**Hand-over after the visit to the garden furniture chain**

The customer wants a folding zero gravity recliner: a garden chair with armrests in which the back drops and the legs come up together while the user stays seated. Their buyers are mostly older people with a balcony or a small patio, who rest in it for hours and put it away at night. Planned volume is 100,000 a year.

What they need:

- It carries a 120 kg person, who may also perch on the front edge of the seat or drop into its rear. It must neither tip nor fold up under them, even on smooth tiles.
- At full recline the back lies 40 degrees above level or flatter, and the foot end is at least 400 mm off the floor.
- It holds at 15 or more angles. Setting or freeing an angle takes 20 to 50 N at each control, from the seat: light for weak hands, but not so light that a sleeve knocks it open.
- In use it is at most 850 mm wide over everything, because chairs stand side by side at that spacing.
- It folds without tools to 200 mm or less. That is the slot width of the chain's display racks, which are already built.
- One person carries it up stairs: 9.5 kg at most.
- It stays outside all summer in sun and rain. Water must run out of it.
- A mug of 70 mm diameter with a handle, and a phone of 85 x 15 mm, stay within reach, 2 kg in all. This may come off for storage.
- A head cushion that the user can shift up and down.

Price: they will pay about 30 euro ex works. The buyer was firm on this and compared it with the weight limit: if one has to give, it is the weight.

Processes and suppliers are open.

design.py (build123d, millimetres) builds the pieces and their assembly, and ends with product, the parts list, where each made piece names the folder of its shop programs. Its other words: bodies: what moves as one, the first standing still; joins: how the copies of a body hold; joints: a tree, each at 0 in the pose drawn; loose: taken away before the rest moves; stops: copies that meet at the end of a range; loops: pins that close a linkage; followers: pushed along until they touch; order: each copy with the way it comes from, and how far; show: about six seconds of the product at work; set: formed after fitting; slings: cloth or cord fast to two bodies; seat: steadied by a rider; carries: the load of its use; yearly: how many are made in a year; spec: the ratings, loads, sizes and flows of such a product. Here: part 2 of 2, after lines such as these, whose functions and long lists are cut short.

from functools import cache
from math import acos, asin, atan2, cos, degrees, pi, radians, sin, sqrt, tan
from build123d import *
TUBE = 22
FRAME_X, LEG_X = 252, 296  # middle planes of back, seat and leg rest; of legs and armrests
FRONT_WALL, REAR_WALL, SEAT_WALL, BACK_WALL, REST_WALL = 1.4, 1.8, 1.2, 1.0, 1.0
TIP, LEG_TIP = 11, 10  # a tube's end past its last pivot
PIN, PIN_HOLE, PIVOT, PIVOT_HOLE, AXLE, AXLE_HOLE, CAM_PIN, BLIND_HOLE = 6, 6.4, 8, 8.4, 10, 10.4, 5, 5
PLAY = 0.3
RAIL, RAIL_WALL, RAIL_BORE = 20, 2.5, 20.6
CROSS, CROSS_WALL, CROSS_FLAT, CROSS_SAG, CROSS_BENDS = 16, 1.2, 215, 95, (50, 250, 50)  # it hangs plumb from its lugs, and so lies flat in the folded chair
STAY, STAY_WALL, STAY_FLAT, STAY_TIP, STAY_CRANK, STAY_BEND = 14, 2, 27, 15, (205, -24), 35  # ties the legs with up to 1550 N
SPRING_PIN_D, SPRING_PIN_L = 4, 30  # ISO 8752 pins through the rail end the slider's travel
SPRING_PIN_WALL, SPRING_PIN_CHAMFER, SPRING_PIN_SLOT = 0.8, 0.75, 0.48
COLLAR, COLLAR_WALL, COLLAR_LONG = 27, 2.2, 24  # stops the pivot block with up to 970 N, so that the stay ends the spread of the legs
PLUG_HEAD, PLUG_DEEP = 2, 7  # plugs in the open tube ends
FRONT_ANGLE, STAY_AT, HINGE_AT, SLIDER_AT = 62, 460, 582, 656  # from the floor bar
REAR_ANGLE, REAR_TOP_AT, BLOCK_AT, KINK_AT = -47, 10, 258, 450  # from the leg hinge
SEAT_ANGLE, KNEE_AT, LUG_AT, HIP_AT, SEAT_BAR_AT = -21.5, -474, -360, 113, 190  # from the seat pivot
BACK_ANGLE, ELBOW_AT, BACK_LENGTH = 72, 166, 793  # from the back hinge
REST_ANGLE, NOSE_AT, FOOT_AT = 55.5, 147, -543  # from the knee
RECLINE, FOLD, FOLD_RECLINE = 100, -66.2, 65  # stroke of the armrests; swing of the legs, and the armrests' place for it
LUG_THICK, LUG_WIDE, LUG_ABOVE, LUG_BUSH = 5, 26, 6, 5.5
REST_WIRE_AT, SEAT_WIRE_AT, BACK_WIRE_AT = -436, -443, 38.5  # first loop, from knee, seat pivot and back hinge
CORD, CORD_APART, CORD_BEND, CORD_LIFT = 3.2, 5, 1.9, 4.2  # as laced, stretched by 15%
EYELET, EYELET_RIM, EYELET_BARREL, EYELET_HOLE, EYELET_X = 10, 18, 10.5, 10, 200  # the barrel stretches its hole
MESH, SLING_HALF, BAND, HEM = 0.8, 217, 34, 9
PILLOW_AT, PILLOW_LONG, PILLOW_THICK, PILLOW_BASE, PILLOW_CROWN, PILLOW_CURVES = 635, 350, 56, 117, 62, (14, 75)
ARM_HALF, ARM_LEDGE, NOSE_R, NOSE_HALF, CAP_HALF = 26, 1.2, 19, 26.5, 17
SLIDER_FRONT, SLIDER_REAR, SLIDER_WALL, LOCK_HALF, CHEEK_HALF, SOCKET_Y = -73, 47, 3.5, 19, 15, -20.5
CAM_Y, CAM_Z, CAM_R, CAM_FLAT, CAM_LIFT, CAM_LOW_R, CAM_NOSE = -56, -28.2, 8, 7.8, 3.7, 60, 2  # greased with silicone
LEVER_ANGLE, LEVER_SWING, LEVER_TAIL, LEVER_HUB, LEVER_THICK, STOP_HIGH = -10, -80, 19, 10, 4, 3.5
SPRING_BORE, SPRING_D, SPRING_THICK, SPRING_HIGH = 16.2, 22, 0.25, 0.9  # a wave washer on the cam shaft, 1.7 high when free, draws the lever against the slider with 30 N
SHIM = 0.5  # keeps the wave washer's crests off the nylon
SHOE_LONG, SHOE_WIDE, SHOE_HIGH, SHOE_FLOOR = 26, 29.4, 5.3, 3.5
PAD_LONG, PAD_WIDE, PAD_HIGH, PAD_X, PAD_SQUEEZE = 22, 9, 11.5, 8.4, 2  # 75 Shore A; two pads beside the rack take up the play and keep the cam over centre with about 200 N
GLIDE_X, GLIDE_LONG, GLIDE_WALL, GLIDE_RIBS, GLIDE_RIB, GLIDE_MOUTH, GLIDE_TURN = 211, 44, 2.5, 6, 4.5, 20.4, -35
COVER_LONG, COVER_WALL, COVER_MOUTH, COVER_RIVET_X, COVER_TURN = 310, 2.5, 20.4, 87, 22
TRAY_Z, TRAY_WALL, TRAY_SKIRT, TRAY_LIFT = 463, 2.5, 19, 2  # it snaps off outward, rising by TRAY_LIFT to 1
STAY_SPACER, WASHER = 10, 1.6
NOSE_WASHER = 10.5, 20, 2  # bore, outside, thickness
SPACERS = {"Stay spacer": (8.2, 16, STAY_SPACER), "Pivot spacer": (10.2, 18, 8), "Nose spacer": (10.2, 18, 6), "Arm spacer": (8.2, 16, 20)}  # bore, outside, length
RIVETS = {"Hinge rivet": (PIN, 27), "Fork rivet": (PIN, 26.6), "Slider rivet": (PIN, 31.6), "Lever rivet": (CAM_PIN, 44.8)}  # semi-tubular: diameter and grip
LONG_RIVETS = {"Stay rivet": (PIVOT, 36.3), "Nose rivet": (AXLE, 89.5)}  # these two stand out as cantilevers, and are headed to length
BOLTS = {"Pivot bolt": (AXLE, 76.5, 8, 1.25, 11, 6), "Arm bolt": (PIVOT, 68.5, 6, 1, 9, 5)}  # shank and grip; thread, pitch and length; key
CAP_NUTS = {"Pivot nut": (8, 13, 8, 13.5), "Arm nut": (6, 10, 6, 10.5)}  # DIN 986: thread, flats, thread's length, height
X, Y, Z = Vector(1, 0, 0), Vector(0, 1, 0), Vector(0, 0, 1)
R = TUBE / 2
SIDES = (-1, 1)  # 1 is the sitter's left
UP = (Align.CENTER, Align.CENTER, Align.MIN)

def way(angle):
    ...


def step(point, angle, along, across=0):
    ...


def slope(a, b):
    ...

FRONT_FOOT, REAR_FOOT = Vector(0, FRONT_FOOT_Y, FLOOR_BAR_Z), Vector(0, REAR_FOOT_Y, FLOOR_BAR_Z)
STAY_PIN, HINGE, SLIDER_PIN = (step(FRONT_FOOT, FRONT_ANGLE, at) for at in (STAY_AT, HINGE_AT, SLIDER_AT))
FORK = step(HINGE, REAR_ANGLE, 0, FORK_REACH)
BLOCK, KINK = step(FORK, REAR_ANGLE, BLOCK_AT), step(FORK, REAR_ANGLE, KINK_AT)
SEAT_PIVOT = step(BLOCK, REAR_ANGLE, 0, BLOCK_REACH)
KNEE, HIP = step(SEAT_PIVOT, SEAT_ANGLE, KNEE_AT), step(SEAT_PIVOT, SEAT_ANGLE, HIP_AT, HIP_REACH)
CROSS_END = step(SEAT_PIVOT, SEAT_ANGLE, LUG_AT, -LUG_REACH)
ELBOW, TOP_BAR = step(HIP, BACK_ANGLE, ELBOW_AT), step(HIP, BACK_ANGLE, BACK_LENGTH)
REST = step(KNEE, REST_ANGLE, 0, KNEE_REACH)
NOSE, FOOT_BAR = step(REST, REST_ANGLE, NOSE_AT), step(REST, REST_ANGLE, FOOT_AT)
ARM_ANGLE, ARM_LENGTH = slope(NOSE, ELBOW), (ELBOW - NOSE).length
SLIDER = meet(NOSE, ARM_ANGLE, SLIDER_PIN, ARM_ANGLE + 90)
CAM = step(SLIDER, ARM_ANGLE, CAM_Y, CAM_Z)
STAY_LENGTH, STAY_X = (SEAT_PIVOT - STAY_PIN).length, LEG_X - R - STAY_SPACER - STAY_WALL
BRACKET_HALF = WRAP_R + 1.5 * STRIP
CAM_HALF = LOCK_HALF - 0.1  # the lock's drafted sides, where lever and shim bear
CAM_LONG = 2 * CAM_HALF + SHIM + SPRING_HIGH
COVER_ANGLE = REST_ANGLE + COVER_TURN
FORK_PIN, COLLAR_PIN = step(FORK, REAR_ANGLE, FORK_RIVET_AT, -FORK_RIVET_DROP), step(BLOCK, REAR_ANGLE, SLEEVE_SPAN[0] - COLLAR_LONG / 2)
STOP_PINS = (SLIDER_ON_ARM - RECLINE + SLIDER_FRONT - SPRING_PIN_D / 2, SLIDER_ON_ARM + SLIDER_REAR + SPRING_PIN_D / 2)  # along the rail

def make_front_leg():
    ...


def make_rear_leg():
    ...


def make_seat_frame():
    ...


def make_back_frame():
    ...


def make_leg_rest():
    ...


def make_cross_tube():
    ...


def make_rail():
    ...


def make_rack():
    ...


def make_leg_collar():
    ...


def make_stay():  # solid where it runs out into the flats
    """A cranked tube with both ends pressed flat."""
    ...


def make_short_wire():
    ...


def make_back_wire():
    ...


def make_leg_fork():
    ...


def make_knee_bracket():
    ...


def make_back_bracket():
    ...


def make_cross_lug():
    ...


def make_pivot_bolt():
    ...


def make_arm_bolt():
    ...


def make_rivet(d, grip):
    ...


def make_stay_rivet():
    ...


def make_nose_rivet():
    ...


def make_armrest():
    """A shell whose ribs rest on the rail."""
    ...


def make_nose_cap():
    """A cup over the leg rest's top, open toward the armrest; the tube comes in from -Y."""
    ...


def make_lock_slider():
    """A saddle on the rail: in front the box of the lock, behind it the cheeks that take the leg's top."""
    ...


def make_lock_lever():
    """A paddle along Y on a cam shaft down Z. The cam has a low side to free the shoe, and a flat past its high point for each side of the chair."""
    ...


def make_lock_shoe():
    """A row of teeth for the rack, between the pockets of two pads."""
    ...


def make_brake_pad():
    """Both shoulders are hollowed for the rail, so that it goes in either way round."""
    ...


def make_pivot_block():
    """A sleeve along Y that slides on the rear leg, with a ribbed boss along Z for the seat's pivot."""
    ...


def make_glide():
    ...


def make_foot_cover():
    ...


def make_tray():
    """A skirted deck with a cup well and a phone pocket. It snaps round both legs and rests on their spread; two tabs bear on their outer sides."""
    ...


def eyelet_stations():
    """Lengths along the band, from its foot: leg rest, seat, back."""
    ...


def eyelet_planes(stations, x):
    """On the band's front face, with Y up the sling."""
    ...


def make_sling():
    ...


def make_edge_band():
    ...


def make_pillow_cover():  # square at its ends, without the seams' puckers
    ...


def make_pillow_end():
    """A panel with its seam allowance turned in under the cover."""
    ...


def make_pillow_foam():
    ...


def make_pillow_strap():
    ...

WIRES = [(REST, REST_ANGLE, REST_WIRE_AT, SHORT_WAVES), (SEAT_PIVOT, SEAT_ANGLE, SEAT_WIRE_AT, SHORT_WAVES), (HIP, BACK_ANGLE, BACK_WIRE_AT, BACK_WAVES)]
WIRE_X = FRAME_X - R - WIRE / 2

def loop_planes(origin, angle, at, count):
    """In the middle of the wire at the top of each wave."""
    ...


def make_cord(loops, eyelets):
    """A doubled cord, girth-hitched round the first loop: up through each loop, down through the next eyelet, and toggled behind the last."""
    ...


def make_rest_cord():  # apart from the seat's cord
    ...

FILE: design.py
def make_seat_cord():
    return make_cord(loop_planes(*WIRES[1]), eyelet_planes(eyelet_stations()[1], EYELET_X))


def make_back_cord():
    return make_cord(loop_planes(*WIRES[2]), eyelet_planes(eyelet_stations()[2], EYELET_X))

# ---- Standard parts

def turned(*outline):
    """A part turned about Z from (r, z) points; a pair of points in a list is an arc through the first to the second."""
    with BuildPart() as part:
        with BuildSketch(Plane.XZ):
            with BuildLine():
                at = outline[0]
                for to in (*outline[1:], outline[0]):
                    ThreePointArc(at, *to) if isinstance(to, list) else Line(at, to)
                    at = to[1] if isinstance(to, list) else to
            make_face()
        revolve(axis=Axis.Z)
    return part.part


def make_stop_pin():
    with BuildPart() as pin:
        with Locations((0, 0, -SPRING_PIN_L / 2)):
            Cylinder(SPRING_PIN_D / 2, SPRING_PIN_L)
            chamfer(pin.edges().filter_by(GeomType.CIRCLE), SPRING_PIN_CHAMFER, 0.5 * SPRING_PIN_WALL)
            Cylinder(SPRING_PIN_D / 2 - SPRING_PIN_WALL, SPRING_PIN_L, mode=Mode.SUBTRACT)
        with Locations((0, -SPRING_PIN_D / 2, -SPRING_PIN_L / 2)):
            Box(SPRING_PIN_SLOT, SPRING_PIN_D, SPRING_PIN_L, mode=Mode.SUBTRACT)
    return pin.part


def make_plug(wall):
    r, sleeve = R - wall, R - wall - 1.2
    ribs = [p for z in (-1, -3, -5) for p in ((sleeve, z), (r, z), (r, z - 0.9), (sleeve, z - 0.9))]
    return turned((0, PLUG_HEAD), (R - 1, PLUG_HEAD), (R, PLUG_HEAD - 1), (R, 0), (sleeve, 0), *ribs, (sleeve, -PLUG_DEEP), (sleeve - 1.2, -PLUG_DEEP), (sleeve - 1.2, 0), (0, 0))


def make_blind_rivet():
    return turned((0, 0.6), (1.5, 0.6), (1.5, 2), [(3.2, 1.6), (5, 0.7)], (5, 0), (2.4, 0), (2.4, -3.8), (3.5, -4.6), (2.6, -8.6), (0, -8.6))


def make_eyelet():
    r, back = EYELET / 2, -2 * MESH
    return turned((r, 0.4), [(r + 2, 1.2), (EYELET_RIM / 2, 0)], (EYELET_BARREL / 2, 0), (EYELET_BARREL / 2, back), (EYELET_RIM / 2, back), (EYELET_RIM / 2, back - 0.3), (r + 1.4, back - 0.3), [(r + 0.7, back - 0.9), (r, back - 0.3)])


def make_sleeve(inside, outside, length):
    with BuildPart() as sleeve:
        Cylinder(outside / 2, length, align=UP)
        chamfer(sleeve.edges().filter_by(GeomType.CIRCLE), 0.2)
        Cylinder(inside / 2, length, align=UP, mode=Mode.SUBTRACT)
    return sleeve.part


def make_wave_washer():
    """Three waves, at their working height."""
    rise = (SPRING_HIGH - SPRING_THICK) / 2
    rims = [Edge.make_spline([(d / 2 * cos(a), d / 2 * sin(a), rise + rise * cos(3 * a)) for a in map(radians, range(0, 360, 10))], periodic=True) for d in (SPRING_BORE, SPRING_D)]
    with BuildPart() as washer:
        extrude(Face.make_surface_from_curves(*rims), amount=SPRING_THICK, dir=Z)
    return washer.part


def make_button_screw(d, length):
    high, rim = 0.55 * d, 0.875 * d
    with BuildPart() as screw:
        add(turned((0, high), (0.4 * d, high), [(0.68 * d, 0.7 * high), (rim, 0.15 * high)], (rim, 0), (d / 2, 0), (d / 2, 0.6 - length), (d / 2 - 0.6, -length), (0, -length)))
        with BuildSketch(Plane.XY.offset(high)):
            RegularPolygon(d / 4 + 0.5, 6, major_radius=False)
        extrude(amount=-0.6 * high, mode=Mode.SUBTRACT)
    return screw.part


def make_cap_nut(d, flats, long, high):
    dome = 0.475 * flats
    with BuildPart() as nut:
        with BuildSketch():
            RegularPolygon(flats / 2, 6, major_radius=False)
        extrude(amount=0.75 * long)
        add(turned((0, 0), (dome, 0), (dome, high - dome), [(dome * sqrt(0.5), high - dome + dome * sqrt(0.5)), (0, high)]))
        Cylinder(d / 2, 0.8 * high, align=UP, mode=Mode.SUBTRACT)
    return nut.part


# ---- Placing

def on(point, angle, x=0):
    """At a point of the side view, with Y along the angle."""
    return Location(point + X * x, (angle, 0, 0))


def across(point, x, side, angle=0):
    """On a pin, x from the middle, with Z pointing outward on that side and Y along the angle."""
    return on(point, angle, side * x) * Rot(0, 90 * side, 0)


def inward(point, x, side, angle=0):
    return on(point, angle, side * x) * Rot(0, -90 * side, 0)


if __name__ == "__main__":
    fork, knee_bracket, back_bracket, lug = make_leg_fork(), make_knee_bracket(), make_back_bracket(), make_cross_lug()
    stay, rail, rack, collar, short_wire, back_wire = make_stay(), make_rail(), make_rack(), make_leg_collar(), make_short_wire(), make_back_wire()
    armrest, cap, slider, lever, shoe, brake = make_armrest(), make_nose_cap(), make_lock_slider(), make_lock_lever(), make_lock_shoe(), make_brake_pad()
    block, glide, band, pillow_end, eyelet, blind = make_pivot_block(), make_glide(), make_edge_band(), make_pillow_end(), make_eyelet(), make_blind_rivet()
    rest_cord, seat_cord, back_cord = make_rest_cord(), make_seat_cord(), make_back_cord()
    hinge_rivet, fork_rivet, slider_rivet, lever_rivet = (make_rivet(*sizes) for sizes in RIVETS.values())
    stay_rivet, nose_rivet = make_stay_rivet(), make_nose_rivet()
    pivot_bolt, elbow_bolt, lug_screw, stop_pin = make_pivot_bolt(), make_arm_bolt(), make_button_screw(PIN, 16), make_stop_pin()
    pivot_nut, elbow_nut = (make_cap_nut(*sizes) for sizes in CAP_NUTS.values())
    stay_spacer, pivot_spacer, nose_spacer, elbow_spacer = (make_sleeve(*sizes) for sizes in SPACERS.values())
    washer, small_washer, lever_washer = make_sleeve(PIVOT_HOLE, 16, WASHER), make_sleeve(PIN_HOLE, 12, WASHER), make_sleeve(CAM_PIN + PLAY, 20, WASHER)
    shim, wave_washer, nose_washer = make_sleeve(SPRING_BORE, SPRING_D, SHIM), make_wave_washer(), make_sleeve(*NOSE_WASHER)
    insert, bush = make_sleeve(PIN, CROSS - 2 * CROSS_WALL, 12), make_sleeve(PIN + 0.1, PIVOT, LUG_BUSH)
    leg_plug, seat_plug, back_plug = (make_plug(wall) for wall in (REAR_WALL, SEAT_WALL, BACK_WALL))
    pillow = on(step(HIP, BACK_ANGLE, PILLOW_AT), BACK_ANGLE)
    cushion = pillow * Pos(0, 0, 3 * MESH)

    assembly = Compound(children=[
        on(FRONT_FOOT, FRONT_ANGLE) * make_front_leg(),  # Front leg-1
        on(REAR_FOOT, 0) * make_rear_leg(),  # Rear leg-1
        on(step(SEAT_PIVOT, SEAT_ANGLE, SEAT_BAR_AT), SEAT_ANGLE + 180) * make_seat_frame(),  # Seat frame-1
        on(TOP_BAR, BACK_ANGLE + 180) * make_back_frame(),  # Back frame-1
        on(FOOT_BAR, REST_ANGLE) * make_leg_rest(),  # Leg rest-1
        on(CROSS_END, 0) * make_cross_tube(),  # Cross tube-1
        *[on(FORK, REAR_ANGLE, s * LEG_X) * fork for s in SIDES],  # Leg fork
        *[on(REST, REST_ANGLE, s * FRAME_X) * knee_bracket for s in SIDES],  # Knee bracket
        *[on(step(SEAT_PIVOT, SEAT_ANGLE, HIP_AT), SEAT_ANGLE + 180, s * FRAME_X) * back_bracket for s in SIDES],  # Back bracket
        *[across(CROSS_END, FRAME_X + R, s, SEAT_ANGLE + 90) * lug for s in SIDES],  # Cross lug

        *[on(STAY_PIN, slope(STAY_PIN, SEAT_PIVOT), s * STAY_X) * stay for s in SIDES],  # Stay
        *[on(NOSE, ARM_ANGLE, s * LEG_X) * rail for s in SIDES],  # Rail
        *[on(step(SLIDER, ARM_ANGLE, CAM_Y, -RAIL / 2), ARM_ANGLE, s * LEG_X) * Plane.YZ.location * rack for s in SIDES],  # Rack
        *[on(COLLAR_PIN, REAR_ANGLE, s * LEG_X) * collar for s in SIDES],  # Leg collar
        *[on(step(p, angle, at), angle, s * WIRE_X) * Rot(0, 90 + 90 * s, 0) * short_wire for p, angle, at, _ in WIRES[:2] for s in SIDES],  # Short wire
        *[on(step(HIP, BACK_ANGLE, BACK_WIRE_AT), BACK_ANGLE, s * WIRE_X) * Rot(0, 90 + 90 * s, 0) * back_wire for s in SIDES],  # Back wire
        *[on(NOSE, ARM_ANGLE, s * LEG_X) * armrest for s in SIDES],  # Armrest
        *[inward(NOSE, FRAME_X, s, REST_ANGLE) * cap for s in SIDES],  # Nose cap
        *[on(SLIDER, ARM_ANGLE, s * LEG_X) * slider for s in SIDES],  # Lock slider
        *[across(CAM, LEG_X + CAM_HALF, s, ARM_ANGLE + LEVER_ANGLE) * lever for s in SIDES],  # Lock lever
        *[on(step(CAM, ARM_ANGLE, 0, CAM_FLAT), ARM_ANGLE, s * LEG_X) * shoe for s in SIDES],  # Lock shoe
        *[on(step(CAM, ARM_ANGLE, 0, CAM_FLAT + SHOE_FLOOR), ARM_ANGLE, s * LEG_X + k * PAD_X) * brake for k in SIDES for s in SIDES],  # Brake pad
        *[on(BLOCK, REAR_ANGLE, s * LEG_X) * Rot(0, 90, 0) * block for s in SIDES],  # Pivot block

        *[across(foot, GLIDE_X, s, 90 + GLIDE_TURN) * glide for foot in (FRONT_FOOT, REAR_FOOT) for s in SIDES],  # Glide
        across(FOOT_BAR, 0, 1, COVER_ANGLE - 90) * make_foot_cover(),  # Foot cover-1
        Pos(LEG_X, 0, TRAY_Z) * make_tray(),  # Tray-1
        make_sling(),  # Sling-1
        *[Pos(s * EYELET_X, 0, 0) * band for s in SIDES],  # Edge band
        cushion * make_pillow_cover(),  # Pillow cover-1
        cushion * make_pillow_foam(),  # Pillow foam-1
        *[cushion * Plane(X * s * PILLOW_LONG / 2, x_dir=Y * s, z_dir=X * s).location * pillow_end for s in SIDES],  # Pillow end
        pillow * Rot(0, 0, 90) * make_pillow_strap(),  # Pillow strap-1
        mirror(rest_cord, Plane.YZ),  # Leg cord right-1
        rest_cord,  # Leg cord left-1
        mirror(seat_cord, Plane.YZ),  # Seat cord right-1
        seat_cord,  # Seat cord left-1
        mirror(back_cord, Plane.YZ),  # Back cord right-1
        back_cord,  # Back cord left-1
        *[p.location * eyelet for row in eyelet_stations() for s in SIDES for p in eyelet_planes(row, s * EYELET_X)],  # Eyelet
        *[across(p, x + 13.5, s) * hinge_rivet for p, x in ((HINGE, LEG_X), (KNEE, FRAME_X), (HIP, FRAME_X)) for s in SIDES],  # Hinge rivet
        *[inward(STAY_PIN, STAY_X - STAY_WALL - PLAY, s) * stay_rivet for s in SIDES],  # Stay rivet
        *[across(SLIDER_PIN, LEG_X + CHEEK_HALF, s) * slider_rivet for s in SIDES],  # Slider rivet
        *[across(CAM, LEG_X + CAM_HALF + LEVER_THICK, s) * lever_rivet for s in SIDES],  # Lever rivet
        *[across(NOSE, LEG_X + NOSE_HALF, s) * nose_rivet for s in SIDES],  # Nose rivet
        *[across(FORK_PIN, LEG_X + BRACKET_HALF, s) * fork_rivet for s in SIDES],  # Fork rivet
        *[across(step(NOSE, ARM_ANGLE, at), LEG_X + SPRING_PIN_L / 2, s, ARM_ANGLE) * stop_pin for at in STOP_PINS for s in SIDES],  # Stop pin
        *[across(COLLAR_PIN, LEG_X + COLLAR / 2, s) * hinge_rivet for s in SIDES],  # Collar rivet
        *[on(step(FORK, REAR_ANGLE, REAR_TOP_AT), REAR_ANGLE + 90, s * LEG_X) * leg_plug for s in SIDES],  # Leg plug
        *[on(step(KNEE, SEAT_ANGLE, -TIP), SEAT_ANGLE + 90, s * FRAME_X) * seat_plug for s in SIDES],  # Seat plug
        *[on(step(HIP, BACK_ANGLE, -TIP), BACK_ANGLE + 90, s * FRAME_X) * back_plug for s in SIDES],  # Back plug
        *[on(step(FOOT_BAR, COVER_ANGLE, 0, R + COVER_WALL), COVER_ANGLE, s * COVER_RIVET_X) * blind for s in SIDES],  # Blind rivet
        *[across(SEAT_PIVOT, FRAME_X - R + BOLTS["Pivot bolt"][1], s) * pivot_bolt for s in SIDES],  # Pivot bolt
        *[inward(SEAT_PIVOT, FRAME_X - R, s) * washer for s in SIDES],  # Pivot washer
        *[inward(SEAT_PIVOT, FRAME_X - R - WASHER, s) * pivot_nut for s in SIDES],  # Pivot nut
        *[across(ELBOW, FRAME_X - R + BOLTS["Arm bolt"][1], s) * elbow_bolt for s in SIDES],  # Arm bolt
        *[inward(ELBOW, FRAME_X - R, s) * small_washer for s in SIDES],  # Arm washer
        *[inward(ELBOW, FRAME_X - R - WASHER, s) * elbow_nut for s in SIDES],  # Arm nut
        *[across(CROSS_END, FRAME_X + R + LUG_BUSH, s) * lug_screw for s in SIDES],  # Lug screw with thread lock
        *[across(CROSS_END, FRAME_X + R, s) * bush for s in SIDES],  # Lug bush
        *[inward(CROSS_END, FRAME_X + R, s) * insert for s in SIDES],  # Tube insert
        *[inward(STAY_PIN, LEG_X - R, s) * stay_spacer for s in SIDES],  # Stay spacer
        *[across(SEAT_PIVOT, FRAME_X + R, s) * pivot_spacer for s in SIDES],  # Pivot spacer
        *[across(NOSE, FRAME_X + R, s) * nose_spacer for s in SIDES],  # Nose spacer
        *[across(ELBOW, FRAME_X + R, s) * elbow_spacer for s in SIDES],  # Arm spacer
        *[inward(CAM, LEG_X - CAM_HALF, s) * shim for s in SIDES],  # Lever shim
        *[inward(CAM, LEG_X - CAM_HALF - SHIM, s) * wave_washer for s in SIDES],  # Wave washer
        *[inward(CAM, LEG_X + CAM_HALF - CAM_LONG, s) * lever_washer for s in SIDES],  # Lever washer
        *[inward(SLIDER_PIN, LEG_X - CHEEK_HALF, s) * small_washer for s in SIDES],  # Slider washer
        *[inward(NOSE, FRAME_X - CAP_HALF, s) * nose_washer for s in SIDES],  # Nose washer
    ])

STEEL, BLACK, GREY, ZINC = "black paint", "#242526 plastic", "#8e8e8e fabric", "zinc steel"
MADE = {
    ("structural steel S355", STEEL): ["Front leg", "Rear leg", "Seat frame", "Back frame", "Leg rest", "Cross tube", "Stay", "Rail", "Rack", "Cross lug", "Short wire", "Back wire"],
    ("mild steel S235", STEEL): ["Leg fork", "Knee bracket", "Back bracket", "Leg collar"],
    ("bolt steel 23MnB4", ZINC): [*BOLTS, *LONG_RIVETS],  # the bolts are class 10.9; the rivets stay as drawn, so that their tails can be rolled
    ("PP", BLACK): ["Armrest", "Nose cap", "Tray"],
    ("PA6-GF30", BLACK): ["Lock slider", "Lock lever", "Lock shoe", "Pivot block"],
    ("rubber EPDM", "black rubber"): ["Brake pad"],
    ("HDPE", BLACK): ["Glide"],
    ("PVC", BLACK): ["Foot cover"],
    ("fabric", GREY): ["Sling", "Edge band", "Pillow cover", "Pillow end", "Pillow strap"],
    ("foam", "white foam"): ["Pillow foam"],
}
BLACK_ZINC = {"finish": "black zinc flake"}
RIVET_KINDS = {"Lever rivet": BLACK_ZINC, "Fork rivet": BLACK_ZINC}
BOUGHT = {
    **{name: {"bought": f"semi-tubular rivet {d} x {grip + 0.6 * d:.0f}, oval head, steel, grips {grip}", "material": "cold-heading steel C10C", "finish": ZINC, "set": True, **RIVET_KINDS.get(name, {})}
       for name, (d, grip) in {**RIVETS, "Collar rivet": RIVETS["Hinge rivet"]}.items()},
    "Blind rivet": {"bought": "steel blind rivet 4.8 x 8, dome, zinc steel, grip 2 to 4", "material": "mild steel", "finish": ZINC, "grams": 2, "set": True},
    **{name: {"bought": f"self-locking cap nut DIN 986 M{d}, nylon insert, steel", "material": "mild steel", **BLACK_ZINC, "threads": [{"male": False, "d": d, "pitch": bolt[3], "from": [0, 0, 0], "to": [0, 0, 0.8 * high]}]}
       for (name, (d, _, _, high)), bolt in zip(CAP_NUTS.items(), BOLTS.values())},
    "Pivot washer": {"bought": "ISO7089 M8", **BLACK_ZINC}, "Arm washer": {"bought": "ISO7089 M6", **BLACK_ZINC},
    "Nose washer": {"bought": "ISO7089 M10", **BLACK_ZINC}, "Slider washer": {"bought": "ISO7089 M6", **BLACK_ZINC},  # the rivets' tails are rolled on these
    "Lug bush": {"bought": "steel spacer bush 6.1 x 8 x 5.5", "material": "mild steel", "finish": ZINC},
    "Lug screw with thread lock": {"bought": "ISO7380 M6x16", "finish": ZINC},
    "Tube insert": {"bought": "knurled threaded insert M6 x 12 for tube 16 x 1.2, knurl 14, steel", "material": "mild steel", "finish": ZINC, "grams": 11,
                    "threads": [{"male": False, "d": PIN, "pitch": 1, "from": [0, 0, 0], "to": [0, 0, 12]}]},
    "Stop pin": {"bought": "slotted spring pin ISO 8752 4 x 30, heavy duty, 11.24 kN", "material": "spring steel", "finish": ZINC, "grams": 1.77},
    **{f"{part} plug": {"bought": f"short ribbed end plug for tube dia. {TUBE} x 1-2", "material": "polyethylene", "finish": BLACK, "grams": 1.2} for part in ("Leg", "Seat", "Back")},
    "Eyelet": {"bought": "eyelet with washer 10 mm, rim 18, aluminium", "material": "aluminium", "finish": "aluminium", "grams": 0.6},
    **{name: {"bought": f"round spacer M{hole:.0f} x {long}, bore {hole}, outside {outside}, nylon", "material": "PA6", "finish": BLACK} for name, (hole, outside, long) in SPACERS.items()},
    "Lever washer": {"bought": "mudguard washer M5, 5.3 x 20 x 1.6, steel", "material": "mild steel", **BLACK_ZINC},
    "Lever shim": {"bought": "shim ring 16 x 22 x 0.5, steel, DIN 988", "material": "mild steel", **BLACK_ZINC},
    "Wave washer": {"bought": "wave spring washer 16 x 22 x 0.25, for 16 mm shaft, 30 N", "material": "spring steel", "flexible": True, **BLACK_ZINC},
    **{f"{part} cord {hand}": {"bought": f"elastic cord {CORD} mm, rubber in polyester braid, with toggle tips, doubled", "material": "rubber", "finish": "black rubber", "flexible": True}
       for part in ("Leg", "Seat", "Back") for hand in ("right", "left")},
}
HANDS = {1: "right", 2: "left"}  # copy 1 is at the sitter's right


def copies(name, *numbers):
    return [f"{name}-{n}" for n in numbers or HANDS]


def each(n, *names):
    return [f"{name}-{n}" for name in names]


def spot(point, n=0, x=LEG_X):
    return list(point + X * x * (0, -1, 1)[n])


def hinge(name, fixed, moves, at, **more):
    return {"name": name, "type": "hinge", "on": fixed, "moves": moves, "at": at, "axis": [1, 0, 0], **more}


def slide(name, fixed, moves, at, angle, **more):
    return {"name": name, "type": "slide", "on": fixed, "moves": moves, "at": at, "axis": list(way(angle)), **more}


def put(names, come=None, travel=100, **how):
    return {"put": [names] if isinstance(names, str) else names, **({"from": list(come), "travel": travel} if come is not None else {}), **how}


def both(name, first=1, out=1):
    """A copy on each side, from outside or from inside."""
    return [put(f"{name}-{first + k}", come=X * side * out) for k, side in enumerate(SIDES)]


REST_EYES, SEAT_EYES, BACK_EYES = (copies("Eyelet", *range(a, b)) for a, b in ((1, 19), (19, 39), (39, 63)))
COVER_BLIND = copies("Blind rivet")
PILLOW = ["Pillow cover-1", "Pillow foam-1", *copies("Pillow end"), "Pillow strap-1"]
SITTER = 1180  # newtons, 120 kg
TRAY_WAY = list(Vector(1, 0, TRAY_LIFT).normalized())
UNLOCKED, LOCKED = ({f"lock {hand}": at for hand in HANDS.values()} for at in (LEVER_SWING, 0))

product = {
    "name": "Folding zero gravity recliner",
    "yearly": 100000,
    "pieces": {**{name: {"folder": name.lower().replace(" ", "_"), "material": material, "finish": finish, **({"set": True} if name in LONG_RIVETS else {})}
                  for (material, finish), names in MADE.items() for name in names}, **BOUGHT},
    "bodies": {
        "front leg": ["Front leg-1"],
        "rear leg": ["Rear leg-1", *copies("Leg fork"), *copies("Fork rivet"), *copies("Leg collar"), *copies("Collar rivet"), *copies("Leg plug"), *copies("Glide", 3, 4)],
        "seat": ["Seat frame-1", "Sling-1", *SEAT_EYES, *copies("Short wire", 3, 4), *copies("Hinge rivet", 3, 4, 5, 6), "Seat cord right-1", "Seat cord left-1",
                 *(c for n in HANDS for c in each(n, "Back bracket", "Cross lug", "Seat plug", "Pivot bolt", "Pivot washer", "Pivot nut", "Pivot spacer", "Edge band"))],
        "cross tube": ["Cross tube-1", *(c for n in HANDS for c in each(n, "Lug screw with thread lock", "Lug bush", "Tube insert"))],
        "back": ["Back frame-1", *BACK_EYES, *PILLOW, "Back cord right-1", "Back cord left-1", *(c for n in HANDS for c in each(n, "Back wire", "Back plug", "Arm bolt", "Arm washer", "Arm nut", "Arm spacer"))],
        "leg rest": ["Leg rest-1", "Foot cover-1", *REST_EYES, "Leg cord right-1", "Leg cord left-1", *COVER_BLIND, *(c for n in HANDS for c in each(n, "Knee bracket", "Short wire", "Nose cap", "Nose rivet", "Nose washer", "Nose spacer"))],
        "tray": ["Tray-1"],
        **{f"arm {hand}": [*each(n, "Armrest", "Rail", "Rack"), *copies("Stop pin", n, n + 2)] for n, hand in HANDS.items()},
        **{f"shoe {hand}": [f"Lock shoe-{n}", *copies("Brake pad", n, n + 2)] for n, hand in HANDS.items()},
        **{f"{body} {hand}": each(n, *names) for n, hand in HANDS.items() for body, names in (
            ("block", ["Pivot block"]), ("stay", ["Stay"]), ("slider", ["Lock slider"]), ("lever", ["Lock lever", "Lever rivet", "Lever shim", "Wave washer", "Lever washer"]))},
    },
    "joins": [
        *([f"{a}-{n}", f"{b}-1", "weld"] for n in HANDS for a, b in (("Knee bracket", "Leg rest"), ("Back bracket", "Seat frame"), ("Cross lug", "Seat frame"))),  # MAG
        *([wire, f"{tube}-1", "weld"] for wires, tube in ((copies("Short wire"), "Leg rest"), (copies("Short wire", 3, 4), "Seat frame"), (copies("Back wire"), "Back frame")) for wire in wires),  # at each crest
        *([f"Tube insert-{n}", "Cross tube-1", "press"] for n in HANDS),  # the knurl, 0.4 over the bore, is drawn smooth
        *([pin, f"Rail-{n}", "press"] for n in HANDS for pin in copies("Stop pin", n, n + 2)),
        *([*each(n, "Rack", "Rail"), "weld"] for n in HANDS),  # MAG stitches on both sides
        *([plug, tube, "press"] for part, tube in (("Leg", "Rear leg-1"), ("Seat", "Seat frame-1"), ("Back", "Back frame-1")) for plug in copies(f"{part} plug")),  # the ribs, 20.8 across when free, are drawn as the bore bends them
        *([f"Glide-{n}", "Front leg-1" if n < 3 else "Rear leg-1", "snap"] for n in (1, 2, 3, 4)),
        ["Foot cover-1", "Leg rest-1", "snap"],
        *(["Tray-1", leg, "snap"] for leg in ("Front leg-1", "Rear leg-1")),
        *([rivet, "Leg rest-1", "stake"] for rivet in COVER_BLIND),  # its mandrel upsets it inside the tube
        *([eyelet, "Sling-1", "crimp"] for eyelet in REST_EYES + SEAT_EYES + BACK_EYES),
        *([eyelet, f"{part} cord {HANDS[1 + 2 * k // len(row)]}-1", "tie"] for part, row in (("Leg", REST_EYES), ("Seat", SEAT_EYES), ("Back", BACK_EYES)) for k, eyelet in enumerate(row)),  # laced round its rim; the cord can still slide
        *([band, "Sling-1", "sew"] for band in copies("Edge band")),
        *([piece, "Pillow cover-1", "sew"] for piece in PILLOW[2:]),
        ["Pillow strap-1", "Back frame-1", "tie"],  # a sewn loop round both uprights that holds by friction and can be slid
        *([f"{part} cord {hand}-1", f"{wire}-{n + first}", "tie"] for n, hand in HANDS.items() for part, wire, first in (("Leg", "Short wire", 0), ("Seat", "Short wire", 2), ("Back", "Back wire", 0))),
    ],
    "joints": [
        hinge("fold", "front leg", "rear leg", spot(HINGE), range=[FOLD, 0], lifted=True, after={**UNLOCKED, "recline": FOLD_RECLINE, "cross tube": 90 + SEAT_ANGLE}),
        *(slide(f"block {hand}", "rear leg", f"block {hand}", spot(BLOCK, n), REAR_ANGLE, range=[0, 133]) for n, hand in HANDS.items()),
        *(hinge(f"stay {hand}", "front leg", f"stay {hand}", spot(STAY_PIN, n, STAY_X)) for n, hand in HANDS.items()),
        *(hinge(f"slider {hand}", "front leg", f"slider {hand}", spot(SLIDER_PIN, n)) for n, hand in HANDS.items()),
        hinge("seat", "block left", "seat", spot(SEAT_PIVOT, 2)),
        hinge("back", "seat", "back", spot(HIP)),
        hinge("knee", "seat", "leg rest", spot(KNEE)),
        hinge("cross tube", "seat", "cross tube", spot(CROSS_END), slack=True),
        slide("recline", "slider left", "arm left", spot(SLIDER, 2), ARM_ANGLE, range=[0, RECLINE], after={**UNLOCKED, "fold": 0}, holds_by=each(2, "Lock shoe", "Rack")),
        slide("arm right", "slider right", "arm right", spot(SLIDER, 1), ARM_ANGLE, range=[0, RECLINE], after={**UNLOCKED, "fold": 0}, holds_by=each(1, "Lock shoe", "Rack")),
        *(hinge(f"lock {hand}", f"slider {hand}", f"lever {hand}", spot(CAM, n), range=[LEVER_SWING, 0], holds_by=each(n, "Lock lever", "Lock shoe")) for n, hand in HANDS.items()),
        *(slide(f"shoe {hand}", f"slider {hand}", f"shoe {hand}", spot(CAM, n), ARM_ANGLE + 90, range=[-CAM_LIFT, CAM_R - CAM_FLAT]) for n, hand in HANDS.items()),
        {"name": "tray", "type": "slide", "on": "front leg", "moves": "tray", "at": [LEG_X, 0, TRAY_Z], "axis": TRAY_WAY, "range": [0, 200], "loose": True},
    ],
    "loops": [
        {"between": ["block right", "seat"], "at": spot(SEAT_PIVOT, 1), "axis": [1, 0, 0]},
        *({"between": [f"{a} {hand}", b], "at": spot(at, n, x), "axis": [1, 0, 0]} for n, hand in HANDS.items()
          for a, b, at, x in (("stay", "seat", SEAT_PIVOT, STAY_X), ("arm", "back", ELBOW, LEG_X), ("arm", "leg rest", NOSE, LEG_X))),
    ],
    "followers": [{"joint": f"shoe {hand}", "between": each(n, "Lock shoe", "Lock lever"), "toward": -1} for n, hand in HANDS.items()],
    "stops": [
        {"joint": "fold", "at": 0, "between": ["Pivot block-2", "Leg collar-2"]},
        *({"joint": "recline", "at": at, "between": [pin, "Lock slider-2"]} for at, pin in ((0, "Stop pin-4"), (RECLINE, "Stop pin-2"))),
        *({"joint": f"lock {hand}", "at": at, "between": each(n, "Lock lever", "Lock slider")} for n, hand in HANDS.items() for at in (LEVER_SWING, 0)),
    ],
    "slings": [[cloth, "back", "leg rest"] for cloth in ("Sling-1", *copies("Edge band"))],  # laced to the seat in between as well

    "order": [
        {"group": "seat frame", "steps": [
            put("Seat frame-1"), put(copies("Back bracket"), come=way(SEAT_ANGLE - 90)), *both("Cross lug"), *both("Short wire", first=3, out=-1), put(copies("Seat plug"), come=-way(SEAT_ANGLE)),
            {"group": "cross tube", "steps": [put("Cross tube-1"), *both("Tube insert")]},
            put("@cross tube", come=way(SEAT_ANGLE - 90)), *both("Lug bush"), *both("Lug screw with thread lock")]},
        {"group": "mesh", "steps": [put("Sling-1"), put(copies("Edge band"), come=way(REST_ANGLE + 60)), *(put(row, come=way(angle + 90), travel=20) for row, angle in ((REST_EYES, REST_ANGLE), (SEAT_EYES, SEAT_ANGLE), (BACK_EYES, BACK_ANGLE)))]},
        {"group": "back frame", "steps": [put("Back frame-1"), *both("Back wire", out=-1), put("@mesh", along="Back frame-1"), put(copies("Back plug"), come=-way(BACK_ANGLE))]},  # the sleeve goes on over a free end
        {"group": "leg rest frame", "steps": [
            put("Leg rest-1"), put(copies("Knee bracket"), come=way(REST_ANGLE + 90)), *both("Short wire", out=-1),
            put("Foot cover-1", come=way(COVER_ANGLE + 90)), put(COVER_BLIND, come=way(COVER_ANGLE + 90)),
            put(copies("Nose cap"), come=way(REST_ANGLE))]},
        {"group": "rear leg frame", "steps": [
            put("Rear leg-1"), *(put(copies(name), come=-way(REAR_ANGLE), travel=320) for name in ("Pivot block", "Leg collar", "Leg plug")), *both("Collar rivet"),
            put(copies("Leg fork"), come=way(REAR_ANGLE + 90)), *both("Fork rivet")]},
        *({"group": f"armrest {hand}", "steps": [
            put(f"Rail-{n}"), put(f"Rack-{n}", come=way(ARM_ANGLE - 90)), put(f"Lock slider-{n}", come=-way(ARM_ANGLE), travel=300),
            put(copies("Stop pin", n, n + 2), come=X),
            put(copies("Brake pad", n, n + 2), come=way(ARM_ANGLE - 90)), put(f"Lock shoe-{n}", come=way(ARM_ANGLE - 90)),  # they lie loose until the lever, which goes in open, is shut
            both("Lock lever")[n - 1], *(both(name, out=-1)[n - 1] for name in ("Lever shim", "Wave washer", "Lever washer")), both("Lever rivet")[n - 1],
            put(f"Armrest-{n}", come=way(ARM_ANGLE + 90)), both("Arm spacer", out=-1)[n - 1]]} for n, hand in HANDS.items()),
        {"group": "pillow", "steps": [put("Pillow cover-1"), put("Pillow strap-1", come=X, travel=500), put("Pillow foam-1", come=X, travel=400), *both("Pillow end")]},
        put("Front leg-1"), put("@rear leg frame", come=way(FRONT_ANGLE - 90)), *both("Hinge rivet"),
        *both("Stay spacer", out=-1), *both("Stay", out=-1), *both("Stay rivet", out=-1),
        put("@seat frame", come=Z, travel=400), put(copies("Pivot spacer"), come=Z), *both("Pivot bolt"), *both("Pivot washer", out=-1), *both("Pivot nut", out=-1),
        put("@back frame", come=way(BACK_ANGLE)), *both("Hinge rivet", first=5),
        put("@leg rest frame", come=way(REST_ANGLE + 90)), *both("Hinge rivet", first=3),

        *(move for n, hand in HANDS.items() for move in (  # a pilot pin keeps the spacer in line until the nose rivet pushes it out
            both("Nose spacer")[n - 1], put(f"@armrest {hand}", come=way(FRONT_ANGLE)), both("Nose washer", out=-1)[n - 1], both("Nose rivet")[n - 1])),
        *both("Slider washer", out=-1), *both("Slider rivet"),
        put(copies("Arm nut"), come=way(BACK_ANGLE + 90)), put(copies("Arm washer"), come=way(BACK_ANGLE + 90)), *both("Arm bolt"),
        *(put(f"{part} cord {hand}-1", in_place="threaded") for part in ("Leg", "Seat", "Back") for hand in HANDS.values()),
        put("@pillow", along="Back frame-1"), put(copies("Glide", 1, 2, 3, 4), come=way(GLIDE_TURN - 90)),
        put("Tray-1", come=TRAY_WAY, travel=200),
    ],
    "show": [{"move": UNLOCKED, "seconds": 0.6}, {"move": {"recline": RECLINE, "fold": 0}, "seconds": 1.8}, {"move": LOCKED, "seconds": 0.8},
             {"move": UNLOCKED, "seconds": 0.6}, {"move": {"recline": 0, "fold": 0}, "seconds": 1.8}, {"move": LOCKED, "seconds": 0.6}],
    "carries": [{"on": SEAT_EYES, "newtons": SITTER}],  # the sling hands the sitter on to these
    "spec": {"size": [None, None, 1133], "grams": 11270, "use": "garden furniture, outdoor",
             "loads": [{"on": "Sling-1", "newtons": SITTER, "way": [0, 0, -1], "at": spot(step(SEAT_PIVOT, SEAT_ANGLE, -80))}]},  # under the hips
}
